**Background**

A specialist maker of small automation equipment sells through dealers, who install and look after its machines. Packing shops and small factories ask for a robot that works beside people without a fence, picking up boxes and parts and setting them down. The product is a six-axis collaborative robot arm with an electric vacuum gripper. About 3,000 will be made a year.

**Goals**

- Carry 5 kg below the gripper, tool pointing down, at 850 mm from the base's axis.
- Lift that 5 kg with the gripper supplied, without compressed air.
- Turn every joint at up to 180°/s, and a full turn either way wherever the links do not meet.
- Return to a taught point within ±0.05 mm.
- Measure force and torque at the tool in all six components.
- Hold its load when the power fails, yet let a hard push move any joint, so that a trapped person can be freed.
- Let a dealer's technician exchange one joint on site with hand tools.

**Constraints**

- Arm and gripper together weigh no more than 24 kg.
- Supply is 48 V DC from a separate control box, about 200 W in normal work.
- Emergency stops are of category 1 to IEC 60204-1.
- The arm is used indoors and is protected to IP54.
- The base bolts to existing carts with four M8 screws and two 8 mm pins, all on a 132 mm circle.
- The tool face is ISO 9409-1-50-4-M6.
- An eight-pin M8 socket at the tool gives customers' devices up to 24 V and a data line. It stays free while the gripper is fitted.

The designer's answer:

**1. What the shoulder must hold**

Stretched out with the tool down, I estimate 8.06 kg at 0.21 m, 2.85 kg at 0.65 m, 1.37 kg at 0.82 m and 7.37 kg at 0.92 m, payload included. That is 112 Nm. With the tool tilted outward to its longest reach, and the payload's centre at the cup's lip, it is about 121 Nm. The moving inertia is about 12 kg m², motor rotor included. For the tool face I take 100 N, the payload speeding up at 1 g.

**2. Links that pass each other**

The links are 425 and 392.2 mm long, and the wrist adds 99.7 mm. At 850 mm, with the cup at base height, the elbow is still bent by 48°, clear of the stretched position where control is lost.

Links in one plane would stop the elbow at the fold. I step the forearm back by 131.2 mm, which leaves 51 mm between the tubes. The wrist steps out again by 126.7 mm, so the load hangs only 4.5 mm from the upper tube's plane and hardly twists it.

**3. Two joint sizes**

One size throughout would save parts. But a large gear and motor weigh 1.6 kg more than small ones, and three of them at the wrist would add 40 Nm at the shoulder. The total of 152 Nm is beyond the motor. So axes 1 to 3 share a large module and axes 4 to 6 a small one.

A planetary gear with one arc minute of play would move the tool by 0.27 mm. I choose strain wave gears of 101:1, each with a crossed roller bearing.

| Axis | Needed | Available |
|---|---|---|
| Base | no weight, only acceleration | 150 Nm peak |
| Shoulder | 112 to 121 Nm held | motor 1.6 Nm x 101 x 0.75 = 121 Nm; gear 140 Nm mean |
| Elbow | 47 to 56 Nm held | the same |
| Wrist 1 | 7 Nm tool down, about 16 Nm held out sideways | motor 23 Nm; gear 14 Nm mean; 28 Nm peak |
| Wrist 2 | about 14 Nm, tool level | the same |
| Wrist 3 | off-centre loads only | the same |

At 180°/s a motor turns at 3,030 rpm, and it is rated for 3,100.

**4. A brake that catches, then slips**

A pin dropped into a wheel fixed to the motor shaft would be small, but too hard on the gear. To stay under the gear's momentary 369 Nm, a falling arm of about 9 kg m², without its rotor, needs some 10° to stop from full speed. So the pin catches a four-armed steel star that is held by friction.

In a large joint a 430 N disc spring presses the star between two facings. It slips at 2 x 0.15 x 430 N x 15.2 mm x 101 = 198 Nm, and at 330 Nm with a friction of 0.25. The small joints run the star on bare bronze, at an estimated 22 to 64 Nm. A spring lifts the pin when power fails, and a solenoid holds it clear in use.

**5. Seams a technician can open**

Once a large seam is closed, screws inside it cannot be reached, and an outer bolt flange would add some 20 mm. Six seams therefore have radial teeth, drawn together by two clamp halves with 30° wedges and two M5 screws.

The base seam is worst. 150 Nm of twist pushes the teeth apart with 6.2 kN, and 150 Nm of bending needs 7.2 kN. At 4 kN a screw and a friction of 0.15 the clamp gives about 16 kN. But a slipping brake passes up to 330 Nm, which takes 13.7 kN, and 121 Nm of bending takes 5.8 kN more. Tighter screws or steeper teeth must be worked out before release. One wide tooth sets the angle.

The four wrist seams are sleeves with eight radial M3 screws, unevenly spaced so that they fit one way only.

**6. Wires through the middle**

Each large joint has a hollow shaft with a 17 mm bore, each small one with 10 mm. Two power wires, a twisted bus pair and a run wire pass from drive board to drive board. They lie loose, so a full turn spreads over their free length.

The run wire alone feeds gate drivers and solenoids. Cutting it sets every brake, even while a motor feeds the supply back.

The gripper has its own cable outside the arm, which leaves the M8 socket free. It has a slack loop at each wrist axis and the elbow, and a hank for shoulder and base.

**7. Feeling the tool**

The flange holds a four-spoke cross of 7075 aluminium with strain gauges. The spokes are 7 mm wide and 6 mm high. Under overload the sensor's rim lands on the flange across a 0.1 mm gap. An O-ring shuts the 0.5 mm gap round the sensor.

**8. The gripper**

Pump, vent valve, pressure sensor and board stand on one drilled plate, which comes out downward as a unit. Spring pins meet a contact board in the coupling, so the body comes off without unplugging a cable.

**Making**

- Housings and elbow: A356 gravity die castings with sand cores. The mould parts through the axes, so the round outsides release without added draft. The housings' machined seats have at least 1.5 mm of stock.
- Tubes, base and tool flange: turned and milled 6061.
- Clamp halves: forged 7075, then turned.
- Output flanges: turned, steel in the large joints and 7075 in the small.
- Shafts: turned steel with ground seats.
- Lids: moulded PC-ABS, 2 mm walls, 3° draft.
- Rear plates, stars and thrust washers: stamped.
- Gaskets, thermal pads and foam strips: die cut.
- Coupling, gripper body and manifold: milled.
- Bought: gears, roller bearings, frameless motors, encoders, seals, disc springs, facings, solenoids, pump, valve, vent membranes and hole plugs.

**Assembly and service**

1. Bond the stator into the housing and screw in the heat plate with its bearing.
2. Insert the motor shaft, press on the friction collar, and fit the grease wall.
3. Fit flexspline, roller bearing and circular spline, then the wave generator, then the output flange with its hollow shaft.
4. From the lid side add brake, encoders, board, rear plate and solenoid.
5. Build outward from the base, laying each link's wires before its far seam closes.
6. Press the plugs into the large lids and stick the membranes on the gripper body. Fit the sensing flange, lids, coupling, gripper body and vacuum unit, then tie on the outer cable.

To exchange a joint, take off its lid and its neighbours', cut the cable ties, unplug the wires and open the seams on both sides.

**Check against the brief**

- 5 kg at 850 mm, tool down: met by estimate, 112 Nm x 850 / 917 = 104 Nm against 121 Nm. Full stretch takes 112 Nm. Held out sideways, 5 kg overloads wrist 1's gear if it lasts, and leaves the shoulder's motor no margin; about 4.3 kg may stay there.
- Gripper lifts 5 kg: met on surfaces that don't leak, if the pump reaches 0.8 bar, which its maker must confirm. A 1 g start needs 98 N, and with a factor of two the cup needs 2 x 98 N / 0.08 N/mm² = 2,450 mm². It measures 56 mm inside its lip, which is 2,463 mm² and gives 197 N. A 38 mm cup would give 91 N, and the start would pull the box off. The large cup doesn't suit small parts. Side ports take up to four more cups. Whether the pump keeps up 0.8 bar on cardboard, which leaks, is to be tested.
- 180°/s: met for one lightly loaded joint at a time, with only 2 % to spare in motor speed. Under full load some 6 m of 1.35 mm² cable takes 10 A x 0.16 ohm = 1.6 V, or 3 %, so the shoulder needs a faster winding. The shoulder misses it when it lowers a load more than 0.65 m from its axis, where it is held to 50°/s. Shoulder and elbow lifting together at full stretch would need (112 + 47) Nm x π / 0.75 = 666 W, more than the supply's 12 A x 48 V = 576 W. Both limits stay open: the buyer is still to be asked, and otherwise motor and supply must grow.
- Full turn either way: met by the modules; the wrist meets the shoulder at an elbow angle of about 160°. Near the ends of travel the outer cable bends tightly and will wear sooner, so its loops must grow or its life there be proven.
- ±0.05 mm: to be tested.
- Six-component sensing: provided; accuracy to be tested.
- Holding without power: met by the joints, 198 Nm at the lowest friction, or 178 Nm with a spring 10 % weak, against 121 Nm in the large joints, and an estimated 22 Nm against 16 Nm in the wrist. The joint can sink by up to 0.9° before an arm of the star meets the pin. Without power the gripper's pump would stop, and the load would drop once air leaks in. So the control box feeds the gripper from a 48 V battery of 15 Wh, and the gripper's board keeps the pump running when the data line falls silent. At 9.6 W / 0.85 = 11.3 W the battery lasts 1.3 hours, and the load must be taken off before then.
- Freeing by hand: to be tested, and doubtful at the elbow, which needs 400 to 670 N at the tool, 0.49 m from its axis. The base needs 233 to 388 N at 850 mm, which is a very hard push, and lifting the loaded, stretched arm takes up to about 130 N more. The shoulder can't spare any force, and the same module serves base and elbow. So each large lid has a 6 mm hole with a rubber plug, right over the brake's solenoid. A 4 mm hexagon key, kept beside the arm, presses the plunger down through it and draws the pin out of the star, while someone holds up the arm. With the arm's full weight on the pin this takes an estimated 25 N. How easily the joint then turns is to be tested. As the brief asks for a push, softer disc springs for base and elbow, which hold 56 Nm at most, must be worked out, and the buyer asked whether the key will do at the shoulder.
- Exchange on site: met in layout; the time is to be tested.
- 24 kg: met by estimate, 21.3 kg.
- 48 V, 200 W: the voltage is met; the power is to be tested. Pump and valve need 24 V, which the gripper's board makes from 48 V itself, so the box supplies one voltage only.
- Category 1 stop: to be tested with the control box, which times the cut. A fully loaded, stretched arm falling at 180°/s has only 38 Nm left to brake with and needs about 1 s, but the box cuts the power after 0.5 s. At 850 mm it would still need about 10.4 kg m² x 3.14 rad/s / 46 Nm = 0.7 s. So the controller limits the shoulder to 50°/s whenever it lowers a load more than 0.65 m from its axis. At the longest reach, with 121 Nm and about 14 kg m², the arm then stops in 14 kg m² x 0.87 rad/s / 29 Nm = 0.42 s. At 0.65 m, with about 84 Nm and 8 kg m², it stops from 180°/s in 8 kg m² x 3.14 rad/s / 66 Nm = 0.38 s.
- IP54: to be tested on arm and gripper. The gripper's pump and valve breathe through the room that also holds the board. Slots at the manifold's seam would let water in, as no membrane sticks all round there. So the vents are four 8 mm holes in the body's flat sides, each under a membrane that sheds water. Whether the membranes pass enough air is to be tested, and so are pump and seams. The base cover and the gripper's seams still lack gaskets, which must be added.
- Base pattern, tool face and free M8 socket: met. The base has four 8.5 mm holes, a pin hole and a slot on 132 mm, the face four M6 and a 6 mm pin on 50 mm. The gripper doesn't use the socket.
- Work without a fence: not shown. The stretched tool reaches 0.92 m x 3.14 rad/s = 2.9 m/s; safe speeds must be set from contact forces and pressures measured to ISO/TS 15066.

design.py (build123d, millimetres) builds the pieces and their assembly, and ends with product, the parts list, where each made piece names the folder of its shop programs. Part 1 of 3:

FILE: design.py
"""Six-axis collaborative arm, 5 kg and 850 mm, with an electric vacuum gripper."""

import math
from types import SimpleNamespace

from build123d import *


# Links
SHOULDER_HEIGHT = 162.5
UPPER_ARM = 425
FOREARM = 392.2
SHOULDER_OFFSET = 137.8
ELBOW_OFFSET = 131.2
WRIST_1_OFFSET = 126.7
WRIST_2_OFFSET = 99.7
TOOL_OFFSET = 99.6

POSE = {"base": -40, "shoulder": -98, "elbow": -89, "wrist 1": -83, "wrist 2": 90, "wrist 3": -20}
TRAVEL = 360
SPEED = 180
RATIO = 101

# Threads and fits
PITCH = {2: 0.4, 2.5: 0.45, 3: 0.5, 4: 0.7, 5: 0.8, 6: 1, 8: 1.25}
CLEARANCE = {2: 2.4, 2.5: 2.9, 3: 3.4, 4: 4.5, 5: 5.5, 6: 6.6}
CAP_HEAD = {2: (3.8, 1.5), 2.5: (4.5, 2), 3: (5.5, 2.5), 4: (7, 3), 5: (8.5, 4), 6: (10, 5), 8: (13, 6)}  # ISO 4762: head, key
PRESS = 0.02  # a side: a ground seat in a reamed bore
BEARING_FIT = 0.005  # a side: tight on k5 journals and in N7 seats, loose where a ring floats
BOND_GAP = 0.05  # a side
SLIP = 0.02  # a side
GEAR_FIT = 0.01  # a side: the pilots that centre the circular spline
LEAD_IN = 0.4

# A joint module lies along z, its lid up and its output down; the side port points along x from the origin.
LARGE = SimpleNamespace(
    name="Large", r=58, wall=3.5, output=67, port=SHOULDER_OFFSET - 67, port_r=56.5, band=6.5, mouth=6.5, blend=8,
    rim=39, slope=18.5, top=64, top_tilt=3, crown=(7, 16), bead=3.5, label=(26, 17), lid_screw=12, lid_grip=6,
    post_r=49, post_angles=(45, 135, 225, 315), upper_post=10,
    # size 25 strain wave gear
    seal_r=56, seal_w=5, flange_r=50, flange_face=-55, flange_floor=5, spline_r=42.5, spline_w=11, wave_r=31,
    gear_r=55, race_r=44.5, gear_seat=-22, gear_w=21, gear_bolt=(4, 30), gear_bolt_r=51, output_bolt=(4, 25), output_bolt_r=38.5, bolts=12,
    grease_wall_r=47.5, motor_seal=(30, 37, 4), bulkhead=10,
    # 85 mm frameless motor on two 6805, hollow shaft in an F6704
    stator_r=42.5, rotor_r=28, stack=(-16.5, 3.5), end_turn=3.5, sleeve_r=46.5, bearing=(25, 37, 7), rear_bearing=(20, 27, 4), cable_bore=17,
    # heat plate, brake, encoders and board
    plate=8, plate_r=53.5, cup_r=43, plate_bolt=(4, 16), plate_bolt_r=48.5, plate_angles=(60, 120, 240, 300), notch=(32, 20), board_notch=(43, 22),
    star_r=24.5, clutch_r=18, collar_press=0.03, facing_t=0.5, thrust_t=0.8, shim=(25, 35, 0.3), disc_spring=(34, 25.4, 0.6, 1.6), hub_flats=34, track_r=18,
    plugs=((33, 92, 90), (33, 15, 90), (33, 114, 90), (36, 33, 0), (33, -22, 90), (33, 152, 90)),
    # N m: the motor's 1.6 (16 kPa in an air gap of 56 x 20) x 101 at 75 %, and the controller's limit
    rated=120, peak=150)
SMALL = SimpleNamespace(
    name="Small", r=38, wall=3, output=50, port=WRIST_2_OFFSET - 50, port_r=37, band=3.5, mouth=4.7, blend=6,
    rim=26, slope=22, top=57.5, top_tilt=0, crown=(9, 10), bead=3, label=(18, 17), lid_screw=6, lid_grip=2,
    post_r=31, post_angles=(60, 180, 300), upper_post=15,
    # size 14 strain wave gear
    seal_r=36, seal_w=4, flange_r=32, flange_face=-40, flange_floor=4, spline_r=25, spline_w=7, wave_r=17,
    gear_r=35, race_r=27, gear_seat=-17, gear_w=13, gear_bolt=(3, 20), gear_bolt_r=32, output_bolt=(3, 16), output_bolt_r=22, bolts=8,
    grease_wall_r=29.5, motor_seal=(22, 28, 4), bulkhead=8,
    # 50 mm frameless motor on two 6803, hollow shaft in an F6701
    stator_r=25, rotor_r=14.7, stack=(-11.5, -1.5), end_turn=3.5, sleeve_r=28, bearing=(17, 26, 5), rear_bearing=(12, 18, 4), cable_bore=10,
    # heat plate, brake, encoders and board
    plate=3, plate_r=34.3, cup_r=26, plate_bolt=(3, 12), plate_bolt_r=30.3, plate_angles=(45, 135, 225, 315), notch=(18, 13), board_notch=(27, 15),
    star_r=15.7, clutch_r=12.5, collar_press=PRESS, facing_t=0, thrust_t=1.2, shim=(17, 24, 0.2), disc_spring=(23, 17.4, 0.3, 0.9), hub_flats=24, track_r=12.5,
    plugs=((22.5, 121, 90), (22.5, 19.5, 90), (22.5, 96, 90), (23, 42, 0), (22.5, -28, 90), (22.5, 144, 90)),
    # N m: the gear's mean torque, and the controller's limit
    rated=14, peak=28)
LONG_PORT = WRIST_1_OFFSET - SMALL.output
CAST_STOCK = 1.5
STATOR_LIP = 1.5
SPLINE_PILOT = 2
WAVE_FLAT = 0.8  # depth of the two flats that drive the wave generator
WAVE_PLAY = 0.14  # across them, filled by the adhesive
GREASE_WALL = SimpleNamespace(rim=1, web=2, hub=2)
SHAFT_SEAT = 6
WEAR_RING = (2, 0.8)  # in the bore, proud of the housing
LID_WALL = 2
LID_DRAFT = 3
LID_FOOT = 9  # the flat end of each screw boss, which stands on its standoff
SKIRT = SimpleNamespace(depth=1.5, play=0.3, open=48)  # it centres the lid on the barrel, and ends so many degrees to each side of the port
GASKET_T = 2
GASKET = 1.3  # closed-cell foam, squeezed 35 %

# Heights over the heat plate's underside, alike in both sizes
PLATE_SEAT = 2
PLATE_BOLT_SEAT = 9
SPRING_SEAT = 6.7
PLATE_FLOOR = 8.5
PIN_HEAD = 10
STAR = 12
STAR_T = 1.5  # with the facing on top of it, where it has one
FACING_PLAY = 0.2  # a side, on the journal
WAVE_GAP = 0.6
HUB = 15.4
CLUTCH_FLATS = STAR + STAR_T - 0.4  # they key the thrust washer, and let it follow 0.4 of wear
HUB_TOP = 19.5
HUB_PITCH = 0.5
RELIEF = 1
JOURNAL_TOP = 16.1  # the shoulder that seats the encoder hub; the journal under it centres the disc spring, free or fitted
PAD_T = 0.5  # 0.6 sheet, squeezed down to its steel spacers
BOARD = 21
BOARD_T = 1.6
LOWER_POST = 8
REAR_PLATE = BOARD + BOARD_T + LOWER_POST
REAR_PLATE_T = 2
REAR_TOP = REAR_PLATE + REAR_PLATE_T
TIE_TAB = SimpleNamespace(w=4, bend=2, leg=4.5)
TIE_BRIDGE = SimpleNamespace(w=3, hole=3)
TIE_MOUNT = (14, 7, 4.5)
BEARING_FLANGE = 0.8
READER = (5, 1)  # across, high
READER_GAP = 0.5
SNAP_RING = SimpleNamespace(t=1.2, w=1.8, groove=0.5, boss=2.6, wall=2.2)
STAR_ARM = SimpleNamespace(count=4, tip=2, flank=35)
PIN = SimpleNamespace(guide=4, head=8, head_t=STAR_T, stem=3, stroke=2, beside=2)
PIN_BUSH = SimpleNamespace(d=6, length=9.5, flange=7.2, flange_t=0.7, neck=5.7)
BUSH_SEAT = SPRING_SEAT - PIN_BUSH.flange_t
SOLENOID = SimpleNamespace(d=13, length=15, nose=6, nose_length=2.5, pitch=0.75, rod=2)
RELEASE_R = 3  # the plugged hole in a large lid, through which a 4 mm key presses the plunger down
SPRING = SimpleNamespace(outer=7.2, wire=0.4, free=9, coils=3, seat=7.5)  # 1 N with the pin in the star, 1.5 N with it clear

# Clamped seams: teeth and wedges at 30 degrees
SEAM = SimpleNamespace(neck=44.5, bore=39, clamp=55.5, ring=56.7, teeth=12)
ELBOW_SEAM = SimpleNamespace(neck=37, bore=32, clamp=48.3, ring=49.5, teeth=14)
FLANK = math.tan(math.radians(30))
RIDGE = SimpleNamespace(height=2, near=3, far=3.6)
TOOTH = SimpleNamespace(root=1.6, tip=-0.8, face=1.2, apex=-1.3, key_apex=-1.8, key_relief=0.3)  # each spans the whole wall of its neck; the wide one only clocks the seam, and bears on nothing
CLAMP = SimpleNamespace(half_width=5.5, gap=1.2, screw=5.6, bolt=(5, 20), seat=8, counterbore=8.8, window=6, thread=13.5, drilled=15, play=0.2, land=1.4)  # tightened to 4 N m, 4 kN a screw
FOAM = SimpleNamespace(w=5, t=2, arc=181)  # closed-cell strip under the clamp's middle land, squeezed 30 %

# Screwed wrist seams
SLEEVE = SimpleNamespace(r=34.6, fit=31, end=4.7, stop=-4, bore=29.5, screws=0, seat=32.8, sunk=34.55)
PLAIN_ANGLES = (0, 90, 180, 270)
SUNK_ANGLES = (30, 140, 220, 330)  # uneven, so that a seam goes together one way only

BASE = SimpleNamespace(r=74.5, foot=20, top_r=57.5, bore=52.5, roof=68, bolt_r=66, bolt_hole=8.5, bolt_seat=22, pocket_r=8.5, pin=8, pin_depth=10)
BASE_COVER = SimpleNamespace(r=59.5, t=2, recess=4.5, screw_r=56)
GLAND = SimpleNamespace(thread=16, z=21, face=70, seat=25, cable=8.5)
EARTH_R = 46

# Tubes and elbow
UPPER_TUBE = SimpleNamespace(r=43, bore=39, flare_r=55.5, collar=4, flare=16, length=UPPER_ARM - 2 * LARGE.port)
ELBOW_PORT = 64.5
ELBOW_SEAT = ELBOW_OFFSET - LARGE.output
ELBOW_ROWS = (56.5, 55, 53.5, 52, 50.8, 49.8, 49.3)  # radius at each 15 degrees of the bend
ELBOW_WALL = 4
LOWER_TUBE = SimpleNamespace(r=37.3, bore=34, flare_r=49, collar=4, flare=13, length=FOREARM - ELBOW_PORT - SMALL.port)
TUBE_SPIGOT = SimpleNamespace(r=35, length=20, bore=25.5, below=1.5)
SPIGOT_KEY = SimpleNamespace(d=3, length=6, r=34.5, angle=15)  # a round key sets wrist 1 parallel to the elbow and takes the torsion

# Tool flange, from the tool face upward: ISO 9409-1-50-4-M6
TOOL = SimpleNamespace(r=37, spigot_r=31.5, spigot=6.5, recess_r=15.75, recess=6.2, bolt_r=25, pin=6, socket_z=35.6, flat=33.6, length=TOOL_OFFSET - SMALL.output - SMALL.band)
INSERT = SimpleNamespace(thread=8, pitch=1, length=10, below=0.3, collar=9.5, collar_t=0.8)
DOWEL = SimpleNamespace(d=4, length=10, sensor_r=9.5, slot=(5, 4.06), gripper=(24.5, 23))
SENSOR = SimpleNamespace(floor=18, bore=30.5, gap=0.5, wall=27, hub_r=13, pilot_r=5, bolt_r=8.5, top=24, spoke_w=7, window_r=21, ledge=29, board_r=26.3, board_screw_r=23.5)
OVERLOAD = SimpleNamespace(gap=0.1, r=23.5, relief=1)  # the sensor's rim lands on the flange's floor, outside a groove under the spokes
SENSOR_SEAL = SimpleNamespace(bore=58, cord=1.5, z=41.4, groove=2, gland=1.2, lead_in=0.7)  # an O-ring, squeezed 20 %, shuts the gap between sensor and flange above the socket
BOARD_PAD = SimpleNamespace(w=5, height=1, cutter=8, angles=(30, 150, 270))  # the tool board touches the sensor only round its screws
GAUGE_W = 4

TOOL_PLUGS = {"arm": (-15.6, 0), "socket": (3, -13), "gauges": (0, 10)}  # J1 to J3 of the tool board
TOOL_TIE_X = 0.5

# Gripper, from the tool face downward
COUPLING = SimpleNamespace(r=37.5, rim=3, bottom=-11, boss_w=22, boss_r=46, cable_x=-40, cable_z=-5, cable=5, bush=7)
WIRE_POCKET = SimpleNamespace(r=12, channel=12, depth=9.5, ledge=1.2, seat=BOARD_T + 0.15)  # the contact pad is its lid, bedded flush in adhesive
CONTACT_PITCH = 2.54
CABLE_GUARD = SimpleNamespace(bore=6, wire=0.7, coils=70, start=3, grip=6)
GRIPPER = SimpleNamespace(r=41.5, neck=-37, belly=-50, bottom=-102, screw=(17.2, 27.6), flat=21.4)
RIB = SimpleNamespace(r=10, y=19, blend=8.5)
VENTS = SimpleNamespace(x=23, z=-75, d=8, patch=15, t=0.3)  # holes in the flat sides, each under a membrane
CAVITY = SimpleNamespace(r=35, half=19, channel=7.5, boss=4, corner=2)
MANIFOLD = SimpleNamespace(t=13, edge=3.5, screw=(33, 9), counterbore=6, duct=-106.8, ports=(-10, 10, 23), port_depth=7, stub=5,
                           boss=3, boss_r=11, gland=(12, 1.2), cup_thread=11)
LEDGE = SimpleNamespace(upper=30, lower=36, step=5, port_z=-111, port_thread=7)  # the manifold's two straight steps under each rib
PUMP, VALVE, TRANSDUCER = ((13.5, 26), (12, 57)), ((5, 5), (6, 30)), ((5, 22),)  # radius and height of each step
PUMP_MOUNT = SimpleNamespace(z=44, t=3, r=14.5, lobe=12, squeeze=0.3)
GRIPPER_BOARD = SimpleNamespace(size=(56, 35), post=80, posts=((1, 13.5), (1, -13.5), (22, 13.5), (22, -13.5)), plugs=((-12, -11), (11, -7), (20, 5)))
NIPPLE = SimpleNamespace(thread=8, thread_length=9.5, r=9, flats=16, length=7, stem_r=4, barb_r=6.5, barb=5, stem=7, bore=3, filter=(4, 6))
CUP = SimpleNamespace(r=29, neck_r=9, waist_r=22, height=31, wall=2.2)  # 56 inside its lip: at 0.8 bar, twice the 98 N of a 1 g start
TIE = SimpleNamespace(w=4.8, t=1.2)
BACK_MOUNT = SimpleNamespace(angle=-75, z=-32, tilt=10)
NECK_MOUNT = SimpleNamespace(x=50, tilt=90)
HANK = SimpleNamespace(r=38, start=(-100, 90, 220), step=(2, 0, -2), sixths=20, end=(-40, 130, 3))  # the cable's slack behind the shoulder, in sixths of a turn

TOP = (Align.CENTER, Align.CENTER, Align.MAX)
BOTTOM = (Align.CENTER, Align.CENTER, Align.MIN)
FLIP = Rot(180, 0, 0)


# ---------------------------------------------------------------- features

def half_section(points):
    """Half section through (radius, z) points; a third number chamfers that corner, or rounds it if negative."""
    with BuildSketch(Plane.XZ) as section:
        Polygon(*[p[:2] for p in points], align=None)
        for r, z, size in (p for p in points if len(p) == 3):
            corner = section.vertices().sort_by_distance((r, z, 0))[0]
            if size > 0:
                chamfer(corner, size)
            else:
                fillet(corner, -size)
    return section.sketch


def turned(points, at=Location(), mode=Mode.ADD):
    revolve(at * half_section(points), Axis.Z.located(at), mode=mode)


def ring(inner, outer, low, high, edge=0):
    return [(*p, edge) if edge else p for p in ((inner, low), (outer, low), (outer, high), (inner, high))]


def circle_of(radius, z, angles):
    return [Rot(0, 0, a) * Pos(radius, 0, z) for a in angles]


def radial(radius, z, angles):
    return [place * Rot(0, 90, 0) for place in circle_of(radius, z, angles)]


def flipped(places):
    return [place * FLIP for place in places]


def spaced(count):
    return [360 * (k + 0.5) / count for k in range(count)]


def corners(x, y, z):
    return [Pos(i * x, j * y, z) for i, j in ((1, 1), (-1, 1), (-1, -1), (1, -1))]


def drilled(places, d, depth):
    with Locations(*places):
        Cylinder(d / 2, depth, align=TOP, mode=Mode.SUBTRACT)


def tapped(places, d, depth):
    """A blind thread, drilled three pitches deeper."""
    drilled(places, d, depth)
    drilled(places, d - PITCH[d], depth + 3 * PITCH[d])


def reamed(places, d, depth):
    drilled(places, d, depth)
    drilled(places, d - 0.2, depth + 0.5)


def cut_flats(across, low, high):
    with Locations(*circle_of(across / 2 + 2, low, (0, 180))):
        Box(4, across, high - low, align=BOTTOM, mode=Mode.SUBTRACT)


def double_d(r, across):
    with BuildSketch() as hole:
        Circle(r)
        Rectangle(across, 2 * r + 1, mode=Mode.INTERSECT)
    return hole.sketch


def dowel_profile(d, length):
    return [(0, 0), (d / 2, 0, d / 10), (d / 2, length, d / 10), (0, length)]


def make_turned(points):
    with BuildPart() as piece:
        turned(points)
    return piece.part


def side_port(distance):
    return Location(Plane((distance, 0, 0), x_dir=(0, 0, 1), z_dir=(1, 0, 0)))


def rim_plane(s, above=0):
    return Plane(Pos(0, 0, s.rim) * Rot(0, -s.slope, 0) * Pos(0, 0, above))


# ---------------------------------------------------------------- seams
# A seam's frame has z toward the toothed (or spigot) side, and x toward the wide tooth.

def ridge(seam, side):
    """The wedge that a clamp grips, from the seam outward."""
    run, crest = RIDGE.height * FLANK, seam.neck + RIDGE.height
    return [(seam.neck, side * (RIDGE.near - run)), (crest, side * RIDGE.near), (crest, side * RIDGE.far), (seam.neck, side * (RIDGE.far + run))]


def recessed_neck(seam):
    return [(seam.bore, TOOTH.face, LEAD_IN), (seam.neck, TOOTH.face), *ridge(seam, -1), (seam.neck, -LARGE.band)]


def toothed_neck(seam, bore):
    return [(bore, TOOTH.tip), (seam.neck, TOOTH.tip), *ridge(seam, 1), (seam.neck, LARGE.band)]


def shifted(points, z, way=1):
    return [(p[0], z + way * p[1], *p[2:]) for p in points]


def tooth_apexes(seam, relief=0):
    return [(360 * k / seam.teeth, TOOTH.apex if k else TOOTH.key_apex - relief) for k in range(seam.teeth)]


def tooth_prisms(seam, relief=0):
    high = TOOTH.root + 0.3
    with BuildPart() as prisms:
        for angle, apex in tooth_apexes(seam, relief):
            with BuildSketch(Plane.YZ.rotated((0, 0, angle)).offset(seam.bore - 2)):
                Polygon((0, apex), ((high - apex) / FLANK, high), ((apex - high) / FLANK, high), align=None)
        extrude(amount=seam.neck - seam.bore + 3)
    return prisms.part


def cut_recesses(seam, at):
    add(at * tooth_prisms(seam, TOOTH.key_relief), mode=Mode.SUBTRACT)


def cut_teeth(seam, at):
    with BuildPart(mode=Mode.PRIVATE) as gaps:
        turned(ring(seam.bore - 0.5, seam.neck + 0.5, TOOTH.tip - 0.2, TOOTH.root))
        add(tooth_prisms(seam), mode=Mode.SUBTRACT)
    add(at * gaps.part, mode=Mode.SUBTRACT)


def sleeve_holes(at):
    wall = SLEEVE.r - SLEEVE.fit + 1
    drilled([at * p for p in radial(SLEEVE.r, SLEEVE.screws, PLAIN_ANGLES + SUNK_ANGLES)], CLEARANCE[3], wall)
    drilled([at * p for p in radial(SLEEVE.r + 1, SLEEVE.screws, PLAIN_ANGLES)], 6, SLEEVE.r + 1 - SLEEVE.seat)
    with Locations(*[at * p for p in radial(SLEEVE.sunk + 1.05, SLEEVE.screws, SUNK_ANGLES)]):
        Cone(1.5, 4.41, 2.91, align=TOP, mode=Mode.SUBTRACT)


def spigot_holes(at):
    drilled([at * p for p in radial(SLEEVE.fit + 1, SLEEVE.screws, PLAIN_ANGLES + SUNK_ANGLES)], 3, 7.5)


def clamp_profile(seam):
    bore, floor = seam.neck + 2 * CLAMP.play, seam.neck + RIDGE.height + CLAMP.play
    run, far, near = (floor - bore) * FLANK, RIDGE.far - CLAMP.play * FLANK, RIDGE.near - 2 * CLAMP.play
    land = seam.neck + CLAMP.land
    groove = [(land, near - (floor - land) * FLANK), (floor, near), (floor, far), (bore, far + run), (bore, CLAMP.half_width), (seam.clamp, CLAMP.half_width, 0.3)]
    return groove + shifted(groove, 0, -1)[::-1]


def clamp_screw_place(seam, side=1, y=CLAMP.seat):
    return Pos(side * (seam.neck + CLAMP.screw), y, 0) * Rot(-90, 0, 0)


def make_clamp_half(seam):
    with BuildPart() as clamp:
        turned(clamp_profile(seam))
        split(bisect_by=Plane.ZX.offset(CLAMP.gap / 2))
        drilled([clamp_screw_place(seam) * FLIP], CLAMP.counterbore, seam.clamp)
        with BuildSketch(Plane(clamp_screw_place(seam))):  # where the counterbore breaks out of the ring
            SlotCenterPoint((5, 0), (10, 0), CLAMP.window)
        extrude(amount=seam.clamp, mode=Mode.SUBTRACT)
        drilled([clamp_screw_place(seam)], CLEARANCE[5], CLAMP.seat)
        drilled([clamp_screw_place(seam, -1, 0) * FLIP], 5, CLAMP.thread)
        drilled([clamp_screw_place(seam, -1, 0) * FLIP], 4.2, CLAMP.drilled)
    return clamp.part


def flat_ring_profile(seam):
    inner = seam.clamp - 0.5  # the bore as moulded, 1 % under its clamp, and the outside as fitted
    return [(inner, -LARGE.band), (seam.ring, -LARGE.band, 0.3), (seam.ring, LARGE.band - 0.3, 0.3), (inner, LARGE.band - 0.3)]


def make_flat_ring(seam):
    return make_turned(flat_ring_profile(seam))


def wrist_ring_profile():
    inner, outer, lip = SLEEVE.r - 0.7, SMALL.port_r + 0.3, SMALL.band - 0.1  # the bore as moulded, 2 % under its sleeve, and the outside as fitted
    return [(inner, -SMALL.band), (outer, -SMALL.band, 0.3), (outer, lip, 0.3), (inner, lip)]


def make_wrist_flat_ring():
    return make_turned(wrist_ring_profile())


def make_foam_seal(seam):
    """Stuck into a clamp half. It covers the teeth and bears on both wedges, and its ends press on those of the other half's strip across the splits."""
    land = seam.neck + CLAMP.land
    with BuildPart() as foam:
        revolve(Rot(0, 0, 90 - FOAM.arc / 2) * half_section(ring(land - FOAM.t, land, -FOAM.w / 2, FOAM.w / 2)), Axis.Z, FOAM.arc)
    return foam.part


def wear_ring_profile(s):
    """At a wrist its flange covers the turning mouth, and shows as a light line 0.5 from the flat ring."""
    inside, proud = WEAR_RING
    bore, pilot, flange = (SLEEVE.r + 0.2, s.seal_r - 0.2, s.port_r + 0.3) if s is SMALL else (s.seal_r - 3, s.seal_r - 0.3, SEAM.clamp)
    return [(bore, -proud), (flange, -proud), (flange, 0), (pilot, 0), (pilot, inside, 0.3), (bore, inside)]


def make_wear_ring(s):
    return make_turned(wear_ring_profile(s))


# ---------------------------------------------------------------- housings and lids

def mouth(s):
    return s.mouth - s.output


def housing_skin(s):
    """Barrel and side port with their blend, longer than the housing at all three ends."""
    with BuildPart() as skin:
        Cylinder(s.r, 4 * s.r, rotation=(0, 0, 180))
        Cylinder(s.port_r, 3 * s.r, rotation=(0, 90, 0), align=BOTTOM)
        fillet(skin.edges().filter_by(GeomType.BSPLINE), s.blend)
    return skin.part


def housing_room(s, port):
    """The cored room: gear chamber, stator sleeve on its bulkhead, and the cable way from the lid to the side port."""
    web, seat, shoulder = s.gear_seat + s.bulkhead, s.plate + PLATE_SEAT + CAST_STOCK, port - s.band - s.wall - 0.5
    gear, bore = s.gear_r - CAST_STOCK, s.stator_r - STATOR_LIP - CAST_STOCK
    neck = (SEAM.bore if s is LARGE else SLEEVE.bore) - CAST_STOCK
    with BuildPart() as room:
        Cylinder(s.r - s.wall, 4 * s.r, rotation=(0, 0, 180))
        turned([(0, 0), (s.port_r - s.wall - 0.5, 0), (s.port_r - s.wall - 0.5, shoulder, -3), (neck, shoulder), (neck, 3 * s.r), (0, 3 * s.r)], side_port(0))
        turned([(gear, -2 * s.r), (s.r, -2 * s.r), (s.r, web, -2), (s.sleeve_r - 0.2, web, -2), (s.sleeve_r - 0.2, web + 3), (bore, web + 3),
                (bore, s.gear_seat - CAST_STOCK), (gear, s.gear_seat - CAST_STOCK, -3)], Rot(0, 0, 180), Mode.SUBTRACT)
        with BuildSketch(Plane.XY.offset(web - 3)) as sleeve:
            Circle(s.sleeve_r)
            for angle in s.plate_angles:  # bosses beside the port, ribs to the wall elsewhere
                reach = 0.5 if math.cos(math.radians(angle)) > 0 else 7
                with Locations(*circle_of(s.plate_bolt_r, 0, [angle])):
                    SlotCenterPoint((-3, 0), (reach, 0), 2 * s.plate_bolt[0] + 1)
            fillet(sleeve.vertices().filter_by(lambda v: abs(math.hypot(v.X, v.Y) - s.sleeve_r) < 0.01 and abs(v.Y) > 1), 2)
            Circle(bore, mode=Mode.SUBTRACT)
        extrude(amount=seat - web + 3, mode=Mode.SUBTRACT)
    return room.part


def mouth_edge(s):
    return [(s.r + 3, mouth(s) + 1), (s.r + 0.2, mouth(s) + 1), (s.r - 0.8, mouth(s))]


def housing_bore(s):
    seal = mouth(s) + WEAR_RING[0] + s.seal_w
    return [(s.seal_r, mouth(s), 0.3), (s.seal_r, seal), (s.gear_r, seal, LEAD_IN), (s.gear_r, s.gear_seat),
            (s.grease_wall_r, s.gear_seat), (s.grease_wall_r, s.gear_seat + GREASE_WALL.rim), (s.stator_r, s.gear_seat + GREASE_WALL.rim, 0.8),
            (s.stator_r, s.stack[1]), (s.stator_r - STATOR_LIP, s.stack[1]), (s.stator_r - STATOR_LIP, s.plate + PLATE_SEAT + 2 * CAST_STOCK)]


def port_profile(s):
    """The machined end of the side port, in the seam's frame, from its bore to its shoulder."""
    if s is LARGE:
        return [(SEAM.bore, -s.band - s.wall - 1), *recessed_neck(SEAM)]
    return [(SLEEVE.bore, -s.band - s.wall - 1), (SLEEVE.bore, SLEEVE.stop), (SLEEVE.fit, SLEEVE.stop), (SLEEVE.fit, SLEEVE.end, LEAD_IN),
            (SLEEVE.r, SLEEVE.end, 0.3), (SLEEVE.r, -s.band)]


def gear_bolts(s, z):
    return flipped(circle_of(s.gear_bolt_r, z, spaced(s.bolts)))


def output_bolts(s, z):
    return flipped(circle_of(s.output_bolt_r, z, spaced(s.bolts)))


def plate_bolts(s, z):
    return circle_of(s.plate_bolt_r, z, s.plate_angles)


def posts(s, z):
    return circle_of(s.post_r, z, s.post_angles)


def plate_thread(s):
    return s.plate_bolt[1] - (PLATE_BOLT_SEAT - PLATE_SEAT) + 1.5


def make_housing(s, port):
    seam, seat = side_port(port), s.plate + PLATE_SEAT
    with BuildPart() as housing:
        add(housing_skin(s))
        add(housing_room(s, port), mode=Mode.SUBTRACT)
        split(bisect_by=rim_plane(s), keep=Keep.BOTTOM)
        bore, outside = housing_bore(s), [(s.r + 3, -3 * s.r), *mouth_edge(s)]
        turned([(0, -3 * s.r), *outside, *bore, (0, bore[-1][1])], Rot(0, 0, 180), Mode.SUBTRACT)
        neck = port_profile(s)
        turned([(0, neck[0][1]), *neck, (2 * s.r, -s.band), (2 * s.r, 3 * s.r), (0, 3 * s.r)], seam, Mode.SUBTRACT)
        drilled([Pos(0, 0, seat) * FLIP], 2 * s.plate_r + 0.8, 2 * CAST_STOCK)
        drilled(gear_bolts(s, s.gear_seat), s.gear_bolt[0], s.bulkhead + 1)
        tapped(plate_bolts(s, seat), s.plate_bolt[0], plate_thread(s))
        if s is LARGE:
            cut_recesses(SEAM, seam)
        else:
            sleeve_holes(seam)
    return housing.part


def lid_dome(s, inset):
    """The lid's drafted wall and crown, fuller on the side away from the port; inset gives the room inside."""
    draft, lean = math.radians(LID_DRAFT), math.tan(math.radians(s.top_tilt))
    steps = [(draft, down) for down in (4.5, 3.3, 2.3, 1.5, 0.9, 0.5, 0.22)] + [(math.radians(a), 0) for a in (LID_DRAFT, 16, 30, 45, 60, 75, 88)]
    sections = []
    for angle, down in steps:
        ends = []
        for side, crown in zip((1, -1), s.crown):
            centre = s.r - 1.2 - crown
            ends.append(Vector(side * (centre + (crown - inset) * math.cos(angle) + down * crown * math.sin(draft)), 0,
                               s.top + side * centre * lean - crown + (crown - inset) * math.sin(angle) - down * crown * math.cos(draft)))
        span = ends[0] - ends[1]
        plane = Plane((ends[0] + ends[1]) / 2, x_dir=span, z_dir=span.cross(Vector(0, 1, 0)))
        sections.append(Wire([Edge.make_ellipse(span.length / 2, span.X / 2, plane)]))
    return Solid.make_loft(sections)


def lid_boss_foot(s):
    return s.plate + REAR_TOP + s.upper_post


def lid_pockets(s, seat):
    """The screws lie in scallops that run out through the crown."""
    with BuildPart() as pockets:
        with BuildSketch(Plane.XY.offset(seat)):
            with Locations(*posts(s, 0)):
                SlotCenterPoint((6, 0), (12, 0), 6.2)
        extrude(amount=12, taper=-LID_DRAFT)
    return pockets.part


def lid_outside(s):
    seat, (wide, high) = lid_boss_foot(s) + s.lid_grip, s.label
    low = s.rim - s.r * math.tan(math.radians(s.slope))
    with BuildPart() as lid:
        turned([(0, low - 3), (s.r + 2, low - 3), (s.r + 1.45, s.top + 3), (0, s.top + 3)])
        split(bisect_by=rim_plane(s, GASKET + s.bead), keep=Keep.BOTTOM)
        fillet(lid.faces().sort_by(Axis.Z)[-1].edges(), 0.8)
        add(lid_dome(s, 0) - lid_pockets(s, seat))
        with BuildSketch(Plane.XY.offset(low - 2)):  # raised label field
            Circle(s.r + 0.9)
            with Locations((-s.r, 0)):
                Rectangle(12, wide, mode=Mode.INTERSECT)
        extrude(amount=high + 2, taper=LID_DRAFT)
        split(bisect_by=rim_plane(s, -SKIRT.depth))
        with Locations(*posts(s, seat)):
            Cone(1.7, 1.8, s.lid_grip, align=TOP, mode=Mode.SUBTRACT)
    return lid.part


def lid_room(s):
    with BuildPart() as room:
        add(lid_dome(s, LID_WALL))
        with BuildSketch(Plane.XY.offset(lid_boss_foot(s))):
            with Locations(*posts(s, 0)):
                SlotCenterPoint((4, 0), (8, 0), 8.6)
        extrude(amount=20, taper=-3, mode=Mode.SUBTRACT)
    return room.part


def lid_rebate(s):
    """The room for the housing's rim and the gasket inside the skirt, and the skirt's gap over the side port."""
    end = s.r * math.cos(math.radians(SKIRT.open)) / math.cos(math.radians(s.slope))
    with BuildPart() as rebate:
        Cylinder(s.r + SKIRT.play, 4 * s.r)
        with BuildSketch(rim_plane(s).location * Plane.XZ.location):
            Polygon((end - 4, -4), (2 * s.r, -4), (2 * s.r, 4), (end + 4, 4), align=None)
        extrude(amount=2 * s.r, both=True)
        split(bisect_by=rim_plane(s, GASKET), keep=Keep.BOTTOM)
        split(bisect_by=rim_plane(s, -SKIRT.depth - 1))
        with BuildSketch(Plane.XY.offset(lid_boss_foot(s))):  # where the rim is high, the bosses reach down past the gasket
            with Locations(*posts(s, 0)):
                Circle(LID_FOOT / 2)
        extrude(amount=s.lid_grip, taper=-LID_DRAFT, mode=Mode.SUBTRACT)
    return rebate.part


def make_lid(s):
    with BuildPart() as lid:
        add(lid_outside(s))
        add(lid_rebate(s), mode=Mode.SUBTRACT)
        add(lid_room(s), mode=Mode.SUBTRACT)
        if s is LARGE:  # hand release of the brake
            with Locations(pin_place(s, s.top)):
                Cone(RELEASE_R - 0.2, RELEASE_R + 0.06, 5, align=TOP, mode=Mode.SUBTRACT)
    return lid.part


def release_place(s):
    """On the lid's sloping top, over the brake's solenoid."""
    return pin_place(s, s.top - pin_r(s) * math.tan(math.radians(s.top_tilt))) * Rot(0, -s.top_tilt, 0)


def release_plug_profile():  # it ends 1.2 over the plunger of a set brake
    stem = RELEASE_R + 0.05
    return [(0, -2.6), (stem, -2.6, 0.3), (stem, 0), (stem + 1.5, 0), (stem + 1.5, 1, 0.4), (0, 1)]


def make_lid_gasket(s):  # self-adhesive on the lid's side
    stretch = 1 / math.cos(math.radians(s.slope))
    with BuildPart() as gasket:
        with BuildSketch():
            Ellipse((s.r + 0.2) * stretch, s.r + 0.2)
            Ellipse((s.r - 3) * stretch, s.r - 3, mode=Mode.SUBTRACT)
        extrude(amount=GASKET_T)
    return gasket.part


# ---------------------------------------------------------------- drive train

def wave_span(s):
    return s.flange_face + 1, s.flange_face + s.spline_w - 0.5


def shaft_seat_r(s):
    return s.rear_bearing[0] / 2 + 1


def hub_end(s):
    return s.flange_face - s.bearing[2] - 1 - SHAFT_SEAT


def output_flange_profile(s):
    face, floor, pocket, depth = s.flange_face, s.flange_face - s.flange_floor, s.bearing[1] / 2, s.bearing[2]
    if s is LARGE:
        neck = [(SEAM.bore, floor), *shifted(toothed_neck(SEAM, SEAM.bore), -s.output), (s.flange_r, mouth(s), 1)]
    else:  # the seal's land is wider than the spigot, so that its lip passes clear of the threads
        spigot, step = SLEEVE.fit - 2 * SLIP, SLEEVE.end + 0.3
        neck = [(TUBE_SPIGOT.bore, floor), *shifted([(TUBE_SPIGOT.bore, SLEEVE.stop), (spigot, SLEEVE.stop, 0.6), (spigot, step), (s.flange_r, step, 0.8)], -s.output)]
    return [(shaft_seat_r(s), hub_end(s), LEAD_IN), (pocket + 3, hub_end(s)), (pocket + 3, floor), *neck, (s.flange_r, face + SPLINE_PILOT, LEAD_IN),
            (s.spline_r, face + SPLINE_PILOT, LEAD_IN), (s.spline_r, face), (pocket + BEARING_FIT, face, LEAD_IN), (pocket + BEARING_FIT, face - depth - WAVE_GAP),
            (pocket - 2.5, face - depth - WAVE_GAP), (pocket - 2.5, face - depth - 1), (shaft_seat_r(s), face - depth - 1)]


def make_output_flange(s):
    with BuildPart() as flange:
        turned(output_flange_profile(s))
        drilled(output_bolts(s, s.flange_face - s.flange_floor), CLEARANCE[s.output_bolt[0]], s.flange_floor)
        if s is LARGE:  # the screws' heads lie between the teeth
            drilled(flipped(output_bolts(s, s.flange_face - s.flange_floor)), CAP_HEAD[s.output_bolt[0]][0] + 0.5, s.output)
            cut_teeth(SEAM, Pos(0, 0, -s.output))
        else:
            spigot_holes(Pos(0, 0, -s.output))
    return flange.part


def preload_washer_profile(s):  # loads the floating front bearing; its waves are drawn flat
    return ring(s.bearing[1] / 2 - 2.4, s.bearing[1] / 2 - 0.3, 0, WAVE_GAP + 0.2)


def output_ring_foot(s):  # set on a feeler gauge over the reader, then locked by the set screw
    return s.plate + BOARD + BOARD_T + READER[1] + READER_GAP


def rear_journal_foot(s):
    return output_ring_foot(s) - 1


def rear_bearing_foot(s):  # its inner ring floats on the journal, 0.8 clear of the encoder's ring
    return s.plate + REAR_TOP + BEARING_FLANGE - s.rear_bearing[2]


def shaft_top(s):
    return s.plate + REAR_TOP + 1.5


def wire_bush_profile(s):
    """Lines the turning shaft's mouth, where the wires bend out of it."""
    seat, flange = s.cable_bore / 2, s.rear_bearing[0] / 2
    return [(seat - 0.4, -5), (seat, -5, 0.2), (seat, 0), (flange, 0), (flange, 1), (seat - 0.4, 1, -1)]


def hollow_shaft_profile(s):
    bore, journal, seat, low, high = s.cable_bore / 2, s.rear_bearing[0] / 2 - BEARING_FIT, shaft_seat_r(s) + PRESS, hub_end(s), shaft_top(s)
    return [(bore, low - 1.5, -1.2), (seat + 1.5 - PRESS, low - 1.5, 0.3), (seat + 1.5 - PRESS, low), (seat, low), (seat, low + SHAFT_SEAT, LEAD_IN), (journal + 0.4, low + SHAFT_SEAT),
            (journal + 0.4, rear_journal_foot(s)), (journal, rear_journal_foot(s)), (journal, high, 0.3), (bore, high, 0.3)]


def make_hollow_shaft(s):
    return make_turned(hollow_shaft_profile(s))


def wave_seat_r(s):
    return s.bearing[0] / 2 + 1


def wave_flats(s):
    return 2 * (wave_seat_r(s) - WAVE_FLAT)


def clutch_flats(s):
    return hub_thread(s) + 0.1


def magnet_seat_r(s):
    return s.bearing[0] / 2 + 1.3


def hub_thread(s):
    return s.bearing[0] - 1


def rotor_shaft_profile(s):
    """The seal's land is its largest diameter, so that the grease wall and the splines go over it before the wave generator does."""
    bore, land, cam, magnets = s.rear_bearing[0] / 2 + 0.75, s.motor_seal[0] / 2, wave_seat_r(s) - SLIP, magnet_seat_r(s) - SLIP
    low, wave, high, seat = s.flange_face - s.bearing[2], wave_span(s)[1], s.plate + HUB_TOP, s.bearing[0] / 2 + BEARING_FIT
    thread = [(hub_thread(s) / 2 - 0.35, 0), (hub_thread(s) / 2 - 0.35, RELIEF), (hub_thread(s) / 2, RELIEF)]
    return [(bore, low), (seat, low, LEAD_IN), (seat, s.flange_face), (cam, s.flange_face, 0.3), (cam, wave), (land, wave, 0.6),
            (land, s.stack[0]), (magnets, s.stack[0]), (magnets, s.plate, 0.3),
            (seat, s.plate), (seat, s.plate + JOURNAL_TOP, 0.25), *shifted(thread, s.plate + JOURNAL_TOP), (hub_thread(s) / 2, high, 0.3), (bore, high)]


def make_rotor_shaft(s):
    with BuildPart() as shaft:
        turned(rotor_shaft_profile(s), Rot(0, 0, 90))
        cut_flats(wave_flats(s), s.flange_face, wave_span(s)[1])
        cut_flats(clutch_flats(s), s.plate + CLUTCH_FLATS, s.plate + JOURNAL_TOP)
    return shaft.part


def make_wave_generator(s):  # an oval cam in a thin ball bearing, drawn round
    """Bonded on the shaft's flats, between its shoulder and the front bearing's inner ring."""
    (low, high), hub, foot = wave_span(s), wave_seat_r(s) + 0.4, s.flange_face + 0.1
    with BuildPart() as generator:
        turned([(0, foot), (hub, foot), (hub + 1, low), (s.wave_r, low, LEAD_IN), (s.wave_r, high, LEAD_IN), (0, high)])
        extrude(double_d(wave_seat_r(s), wave_flats(s) + WAVE_PLAY), s.flange_face, mode=Mode.SUBTRACT)
    return generator.part


def motor_seal_top(s):
    return s.gear_seat + GREASE_WALL.rim - GREASE_WALL.web


def grease_wall_profile(s):
    """Shuts the gear's room toward the motor. Its rim is bedded in sealant, and the flexspline's brim traps it."""
    (shaft, case, w), top, web = s.motor_seal, s.gear_seat + GREASE_WALL.rim, motor_seal_top(s)
    bore, hub, rim = shaft / 2 + 1, case / 2 + GREASE_WALL.hub, s.grease_wall_r - SLIP
    return [(bore, top), (bore, web), (case / 2, web), (case / 2, web - w, 0.3), (hub, web - w, 0.3), (hub, web), (s.wave_r - 0.5, web), (s.wave_r - 0.5, s.gear_seat),
            (rim, s.gear_seat), (rim, top, 0.3)]


def make_grease_wall(s):
    return make_turned(grease_wall_profile(s))


HAT_T = 2.5


def make_flexspline(s):  # both splines are drawn without their teeth
    inner, outer, seat, rim = s.wave_r + 0.05, s.wave_r + 0.65, s.gear_seat, s.race_r + 1.5
    with BuildPart() as hat:
        turned([(inner, s.flange_face + 0.7), (outer, s.flange_face + 0.7), (outer, seat - 1.3), (rim, seat - 1.3), (rim, seat - HAT_T),
                (s.gear_r - SLIP, seat - HAT_T), (s.gear_r - SLIP, seat, 0.5), (rim, seat), (rim, seat - 0.7), (inner, seat - 0.7, 0.5)])
        drilled(gear_bolts(s, seat - HAT_T), CLEARANCE[s.gear_bolt[0]], HAT_T)
    return hat.part


def make_circular_spline(s):
    with BuildPart() as spline:
        turned(ring(s.wave_r + 0.7, s.spline_r - GEAR_FIT, s.flange_face, s.flange_face + s.spline_w, LEAD_IN))
        drilled(output_bolts(s, s.flange_face), CLEARANCE[s.output_bolt[0]], s.spline_w)
    return spline.part


def raceway(s, gap):  # the crossed rollers are drawn as a square ridge on the inner ring
    middle, r = s.gear_seat - (s.gear_w + HAT_T) / 2, s.race_r + gap
    return [(r, middle - 2), (r + 2, middle), (r, middle + 2)]


def make_roller_outer_ring(s):
    low, high, bore = s.gear_seat - s.gear_w, s.gear_seat - HAT_T, s.race_r + 0.04
    with BuildPart() as outer:
        turned([(bore, low), (s.gear_r - SLIP, low, LEAD_IN), (s.gear_r - SLIP, high, LEAD_IN), (bore, high), *raceway(s, 0.04)[::-1]])
        drilled(gear_bolts(s, low), CLEARANCE[s.gear_bolt[0]], s.gear_w)
    return outer.part


def output_thread(s):
    return s.output_bolt[1] - s.flange_floor - s.spline_w + 2


def make_roller_inner_ring(s):
    """Its ground collar centres the circular spline, and that centres the output flange."""
    low, high, bore = s.flange_face + s.spline_w, s.gear_seat - HAT_T - 0.5, s.wave_r + 2
    with BuildPart() as inner:
        turned([(bore, low), (s.spline_r, low), (s.spline_r, low - SPLINE_PILOT, 0.3), (s.race_r, low - SPLINE_PILOT), *raceway(s, 0), (s.race_r, high), (bore, high)])
        drilled(output_bolts(s, low), s.output_bolt[0], output_thread(s))
    return inner.part


def stator_profile(s):
    (low, high), bore, coil = s.stack, s.rotor_r + 0.4, s.stator_r - STATOR_LIP - 0.8
    return [(bore, low), (bore + 1, low), (bore + 1, low - s.end_turn, 1), (coil, low - s.end_turn, 1), (coil, low), (s.stator_r - SLIP, low),
            (s.stator_r - SLIP, high, LEAD_IN), (coil, high), (coil, high + s.end_turn, 1), (bore + 1, high + s.end_turn, 1), (bore + 1, high), (bore, high)]


def rotor_profile(s):
    return ring(magnet_seat_r(s), s.rotor_r, *s.stack, LEAD_IN)


def output_seal(s):
    return 2 * s.flange_r, 2 * s.seal_r, s.seal_w


def lip_seal_profile(size):
    lip, case, w = size[0] / 2 - 0.2, size[1] / 2, size[2]
    wall = min(1.5, (case - lip) / 4)
    return [(lip + 1, 0), (case, 0), (case, w, 0.3), (case - wall, w), (case - wall, 1.5), (lip + 2, 1.5), (lip + 1.6, w - 0.5), (lip + 0.5, w - 0.5), (lip, w - 1.2), (lip, w - 1.7)]


def ball_track(size, gap):  # sealed on both sides, so that no grease gets between the two shafts; the balls are drawn as a ridge on the inner ring
    bore, outside, width = size
    r = bore / 2 + (outside - bore) * 0.16 + gap
    return [(r, 0), (r, width / 2 - 0.8), (r + 0.8, width / 2), (r, width / 2 + 0.8), (r, width)]


def inner_ring_profile(size):
    return [(size[0] / 2, 0, 0.3), *ball_track(size, 0), (size[0] / 2, size[2], 0.3)]


def outer_ring_profile(size, flange=0):
    r, width = size[1] / 2, size[2]
    top = [(r, width - flange), (r + flange, width - flange), (r + flange, width)] if flange else [(r, width, 0.3)]
    return [(r, 0, 0.3), *top, *ball_track(size, 0.04)[::-1]]


# ---------------------------------------------------------------- heat plate, brake, encoders and board
# These stand on the heat plate's underside.

def pin_r(s):
    return s.star_r + PIN.beside


def pin_place(s, z):
    return Pos(-pin_r(s), 0, z)


def cable_notch(start, width):
    with Locations((start + 20, 0)):
        RectangleRounded(40, width, 4.5, mode=Mode.SUBTRACT)


def heat_plate_profile(s):
    pocket, pilot, top = s.bearing[1] / 2 - BEARING_FIT, s.stator_r - STATOR_LIP - 2 * SLIP, BOARD - PAD_T
    groove, boss = s.bearing[1] / 2 + SNAP_RING.groove, s.bearing[1] / 2 + SNAP_RING.wall
    return [(pocket, 0), (groove, 0), (groove, -SNAP_RING.t - 0.1), (pocket, -SNAP_RING.t - 0.1), (pocket, -SNAP_RING.boss, 0.3), (boss, -SNAP_RING.boss), (boss, 0),
            (pilot, 0, LEAD_IN), (pilot, PLATE_SEAT), (s.plate_r, PLATE_SEAT, LEAD_IN), (s.plate_r, top, 0.3), (s.cup_r, top, 0.3),
            (s.cup_r, PLATE_FLOOR), (pocket - 1.5, PLATE_FLOOR), (pocket - 1.5, s.bearing[2]), (pocket, s.bearing[2])]


def snap_ring_bore(s):
    return s.bearing[1] / 2 + SNAP_RING.groove - SNAP_RING.w


def make_snap_ring(s):
    """Holds the locating bearing against the wave generator's thrust."""
    with BuildPart() as snap:
        turned(ring(snap_ring_bore(s), snap_ring_bore(s) + SNAP_RING.w, -SNAP_RING.t, 0))
        Box(s.bearing[1], 7, 3 * SNAP_RING.t, align=(Align.MIN, Align.CENTER, Align.CENTER), mode=Mode.SUBTRACT)
    return snap.part


POST_THREAD = 6

def make_heat_plate(s):
    with BuildPart() as plate:
        turned(heat_plate_profile(s))
        with BuildSketch():
            with Locations((s.notch[0] + 20, 0)):
                RectangleRounded(40, s.notch[1], 4.5)
        extrude(amount=BOARD, mode=Mode.SUBTRACT)
        drilled(plate_bolts(s, BOARD), CLEARANCE[s.plate_bolt[0]], BOARD)
        drilled(plate_bolts(s, BOARD), CAP_HEAD[s.plate_bolt[0]][0] + 0.5, BOARD - PLATE_BOLT_SEAT)
        tapped(posts(s, BOARD - PAD_T), 3, POST_THREAD + 1)
        drilled([pin_place(s, PLATE_FLOOR)], PIN_BUSH.d, PLATE_FLOOR + SNAP_RING.boss)
        drilled([pin_place(s, PLATE_FLOOR)], SPRING.seat, PLATE_FLOOR - BUSH_SEAT)
    return plate.part


def collar_r(s):
    return s.clutch_r - 0.5


def collar_bore_r(s):
    """H7, pressed on the journal: the fit alone carries the torque of the clutch's lower face."""
    return s.bearing[0] / 2 + BEARING_FIT - s.collar_press


def friction_collar_profile(s):
    bore, neck, top = collar_bore_r(s), s.bearing[0] / 2 + 1.3, STAR - s.facing_t
    return [(bore, s.bearing[2], 0.3), (neck, s.bearing[2]), (neck, STAR - 3), (collar_r(s), STAR - 3, 0.3), (collar_r(s), top, 0.3), (bore, top)]


def make_friction_collar(s):
    return make_turned(friction_collar_profile(s))


def facing_size(s):
    return 2 * collar_r(s), s.bearing[0] + 2 * FACING_PLAY, s.facing_t


def make_friction_facing(s):
    """One on the collar and one under the thrust washer run dry on the hardened star.
    A thin coat of epoxy on its back bonds each: the journal centres it, and the disc spring presses it while that cures."""
    outside, bore, t = facing_size(s)
    with BuildPart() as facing:
        with BuildSketch():
            Circle(outside / 2)
            Circle(bore / 2, mode=Mode.SUBTRACT)
        extrude(amount=t)
    return facing.part


def facing_places(s):
    return [Pos(0, 0, top - s.facing_t) for top in (STAR, STAR + STAR_T)]


def make_brake_star(s):
    """The pin's head meets the flat flank of an arm. At full speed a gap takes 3.8 ms to pass (small: 3.1), and the pin 2.7 ms to rise through the star."""
    root = s.clutch_r - 1
    tip, foot = STAR_ARM.tip / 2, STAR_ARM.tip / 2 + (s.star_r - root) * math.tan(math.radians(STAR_ARM.flank))
    with BuildPart() as star:
        with BuildSketch() as outline:
            Circle(s.clutch_r + 0.5)
            with Locations(*circle_of(0, 0, spaced(STAR_ARM.count))):
                Polygon((root, -foot), (s.star_r, -tip), (s.star_r, tip), (root, foot), align=None)
            fillet(outline.vertices(), 1)
            Circle(s.bearing[0] / 2 + 0.1, mode=Mode.SUBTRACT)
        extrude(amount=STAR_T - s.facing_t)
    return star.part


def make_thrust_washer(s):
    """It carries the clutch's second friction face, and slides on the shaft's flats."""
    with BuildPart() as washer:
        with BuildSketch():
            Circle(s.clutch_r + 0.5)
            add(double_d(s.bearing[0] / 2 + 0.1, clutch_flats(s) + 0.1), mode=Mode.SUBTRACT)
        extrude(amount=s.thrust_t)
    return washer.part


def shim_top(s):
    return STAR + STAR_T + s.thrust_t + s.shim[2]


def clutch_shim_profile(s):
    """DIN 988, picked from 0.1 to 0.5 by a depth gauge on the shaft's shoulder, so that the disc spring stands 0.8 high (small: 0.5)."""
    bore, outside, t = s.shim
    return ring(bore / 2 + 0.05, outside / 2, shim_top(s) - t, shim_top(s))


def disc_spring_profile(s):
    """As fitted, on the level part of its curve: 430 N (small: 85), of which 0.2 of wear (small: 0.1) takes under a twentieth.
    A large joint slips on its facings between 198 and 330 N m, a small one on bare bronze between 22 and 64: over 1.5 times its load, and under the gear's momentary limit."""
    (outside, bore, t, _), low = s.disc_spring, shim_top(s) - 0.1
    return [(outside / 2, low), (outside / 2, low + t), (bore / 2 + 0.5, HUB), (bore / 2, HUB), (bore / 2, HUB - t), (outside / 2 - 0.5, low)]


TRACK_W = 5
MAGNET_T = 2


def encoder_hub_profile(s):
    bore, pilot, seat = hub_thread(s) / 2, s.bearing[0] / 2 + BEARING_FIT + SLIP, s.track_r - TRACK_W / 2 - SLIP
    return [(bore, JOURNAL_TOP), (pilot, JOURNAL_TOP), (pilot, HUB), (s.track_r + 1, HUB, 0.3), (s.track_r + 1, HUB_TOP - MAGNET_T),
            (seat, HUB_TOP - MAGNET_T), (seat, HUB_TOP, 0.3), (bore, HUB_TOP)]


def make_encoder_hub(s):
    """Centred on the journal, screwed hard onto its shoulder and locked, so that the motor's encoder ring always lies 0.5 under its reader. Its underside backs the disc spring."""
    with BuildPart() as hub:
        turned(encoder_hub_profile(s))
        with BuildSketch():
            RegularPolygon(s.hub_flats / 2, 6, major_radius=False)
        extrude(amount=HUB_TOP, mode=Mode.INTERSECT)
    return hub.part


def motor_ring_profile(s):
    return ring(s.track_r - TRACK_W / 2, s.track_r + TRACK_W / 2, HUB_TOP - MAGNET_T, HUB_TOP, 0.3)


def ring_screw_place(s, r):
    return radial(r, output_ring_foot(s) + 2.5, [205])[0]


def make_output_encoder_ring(s):
    bore, low, r = s.rear_bearing[0] / 2 + SLIP, output_ring_foot(s), s.track_r + TRACK_W / 2
    with BuildPart() as encoder:
        turned([(bore, low, 0.15), (r, low), (r, low + 4.5), (bore, low + 4.5)])
        drilled([ring_screw_place(s, r)], 2, r - bore + 0.5)
    return encoder.part


def reader_places(s):
    return [Pos(0, s.track_r, BOARD - READER[1]), Pos(0, -s.track_r, BOARD + BOARD_T)]


def make_encoder_reader():
    with BuildPart() as reader:
        Box(READER[0], READER[0], READER[1], align=BOTTOM)
    return reader.part


def make_thermal_pad(s):
    with BuildPart() as pad:
        with BuildSketch():
            Circle(s.plate_r)
            Circle(s.cup_r, mode=Mode.SUBTRACT)
            cable_notch(*s.notch)
            with Locations(*posts(s, 0)):
                SlotCenterPoint((5, 0), (10, 0), 7.2, mode=Mode.SUBTRACT)
        extrude(amount=PAD_T + 0.1)
    return pad.part


def make_drive_board(s):
    with BuildPart() as board:
        with BuildSketch():
            Circle(s.plate_r)
            Circle(s.rear_bearing[0] / 2 + 1.2, mode=Mode.SUBTRACT)
            cable_notch(*s.board_notch)
        extrude(amount=BOARD_T)
        drilled(posts(s, BOARD_T), 3.2, BOARD_T)
        drilled([pin_place(s, BOARD_T)], PIN.stem + 1, BOARD_T)
    return board.part


PLUGS = ("shaft power", "port power", "shaft bus", "port bus", "motor", "brake")  # J1 to J6 of a drive board, each with its radius, angle and turn


def tie_tab_end(s):
    return s.board_notch[0] + 0.5


def tie_tab_bend(s):
    return tie_tab_end(s) - REAR_PLATE_T - TIE_TAB.bend


def tie_bridge_r(s):
    return s.post_r - 8


def tie_holes(bridge):
    """A cable tie goes through these, round wires that run along y."""
    return [bridge * Pos(side * (TIE_BRIDGE.w + TIE_BRIDGE.hole) / 2, 0) for side in (1, -1)]


def rear_tie_holes(s, z):
    return tie_holes(circle_of(tie_bridge_r(s), z, s.post_angles)[0])


def rear_plate_flat(s, tab):
    with BuildSketch() as flat:
        Circle(s.rear_bearing[1] / 2 + 4.5)
        for angle in s.post_angles:
            with Locations(Rot(0, 0, angle)):
                SlotCenterPoint((s.post_r / 2, 0), (s.post_r, 0), 7.2)
        SlotCenterPoint((-pin_r(s) / 2, 0), (-pin_r(s), 0), SOLENOID.d + 1)
        Rectangle(tab, TIE_TAB.w, align=(Align.MIN, Align.CENTER))
        for places, d in (([Location()], s.rear_bearing[1] + 2 * SLIP), (posts(s, 0), 3.2), ([pin_place(s, 0)], SOLENOID.nose), (rear_tie_holes(s, 0), TIE_BRIDGE.hole)):
            with Locations(*places):
                Circle(d / 2, mode=Mode.SUBTRACT)
    return flat.sketch


def make_rear_plate(s):
    with BuildPart() as plate:
        extrude(rear_plate_flat(s, tie_tab_bend(s)), REAR_PLATE_T)
        with BuildSketch(Plane((tie_tab_bend(s), 0, REAR_PLATE_T + TIE_TAB.bend), x_dir=(1, 0, 0), z_dir=(0, 1, 0))):  # tab for a cable tie
            Circle(TIE_TAB.bend + REAR_PLATE_T)
            Circle(TIE_TAB.bend, mode=Mode.SUBTRACT)
            Rectangle(10, 10, align=Align.MIN, mode=Mode.INTERSECT)
            with Locations((TIE_TAB.bend, 0)):
                Rectangle(REAR_PLATE_T, TIE_TAB.leg, align=(Align.MIN, Align.MAX))
        extrude(amount=TIE_TAB.w / 2, both=True)
    return plate.part


def make_tie_mount():
    wide, long, high = TIE_MOUNT
    with BuildPart() as mount:
        Box(wide, long, high, align=BOTTOM)
        fillet(mount.edges().group_by(Axis.Z)[-1], 0.5)
        with Locations((0, 0, 1)):
            Box(3.6, long, high - 2.2, align=BOTTOM, mode=Mode.SUBTRACT)
    return mount.part


PIN_TOP = REAR_TOP - SOLENOID.nose_length - PIN.stroke


def brake_pin_profile():
    guide, head = PIN.guide / 2 - SLIP, PIN_HEAD + PIN.head_t
    return [(0, 0), (guide, 0, LEAD_IN), (guide, PIN_HEAD, -0.5), (PIN.head / 2, PIN_HEAD), (PIN.head / 2, head, 0.3), (PIN.stem / 2, head, -0.5), (PIN.stem / 2, PIN_TOP, 0.2), (0, PIN_TOP)]


def make_brake_pin():
    return make_turned(brake_pin_profile())
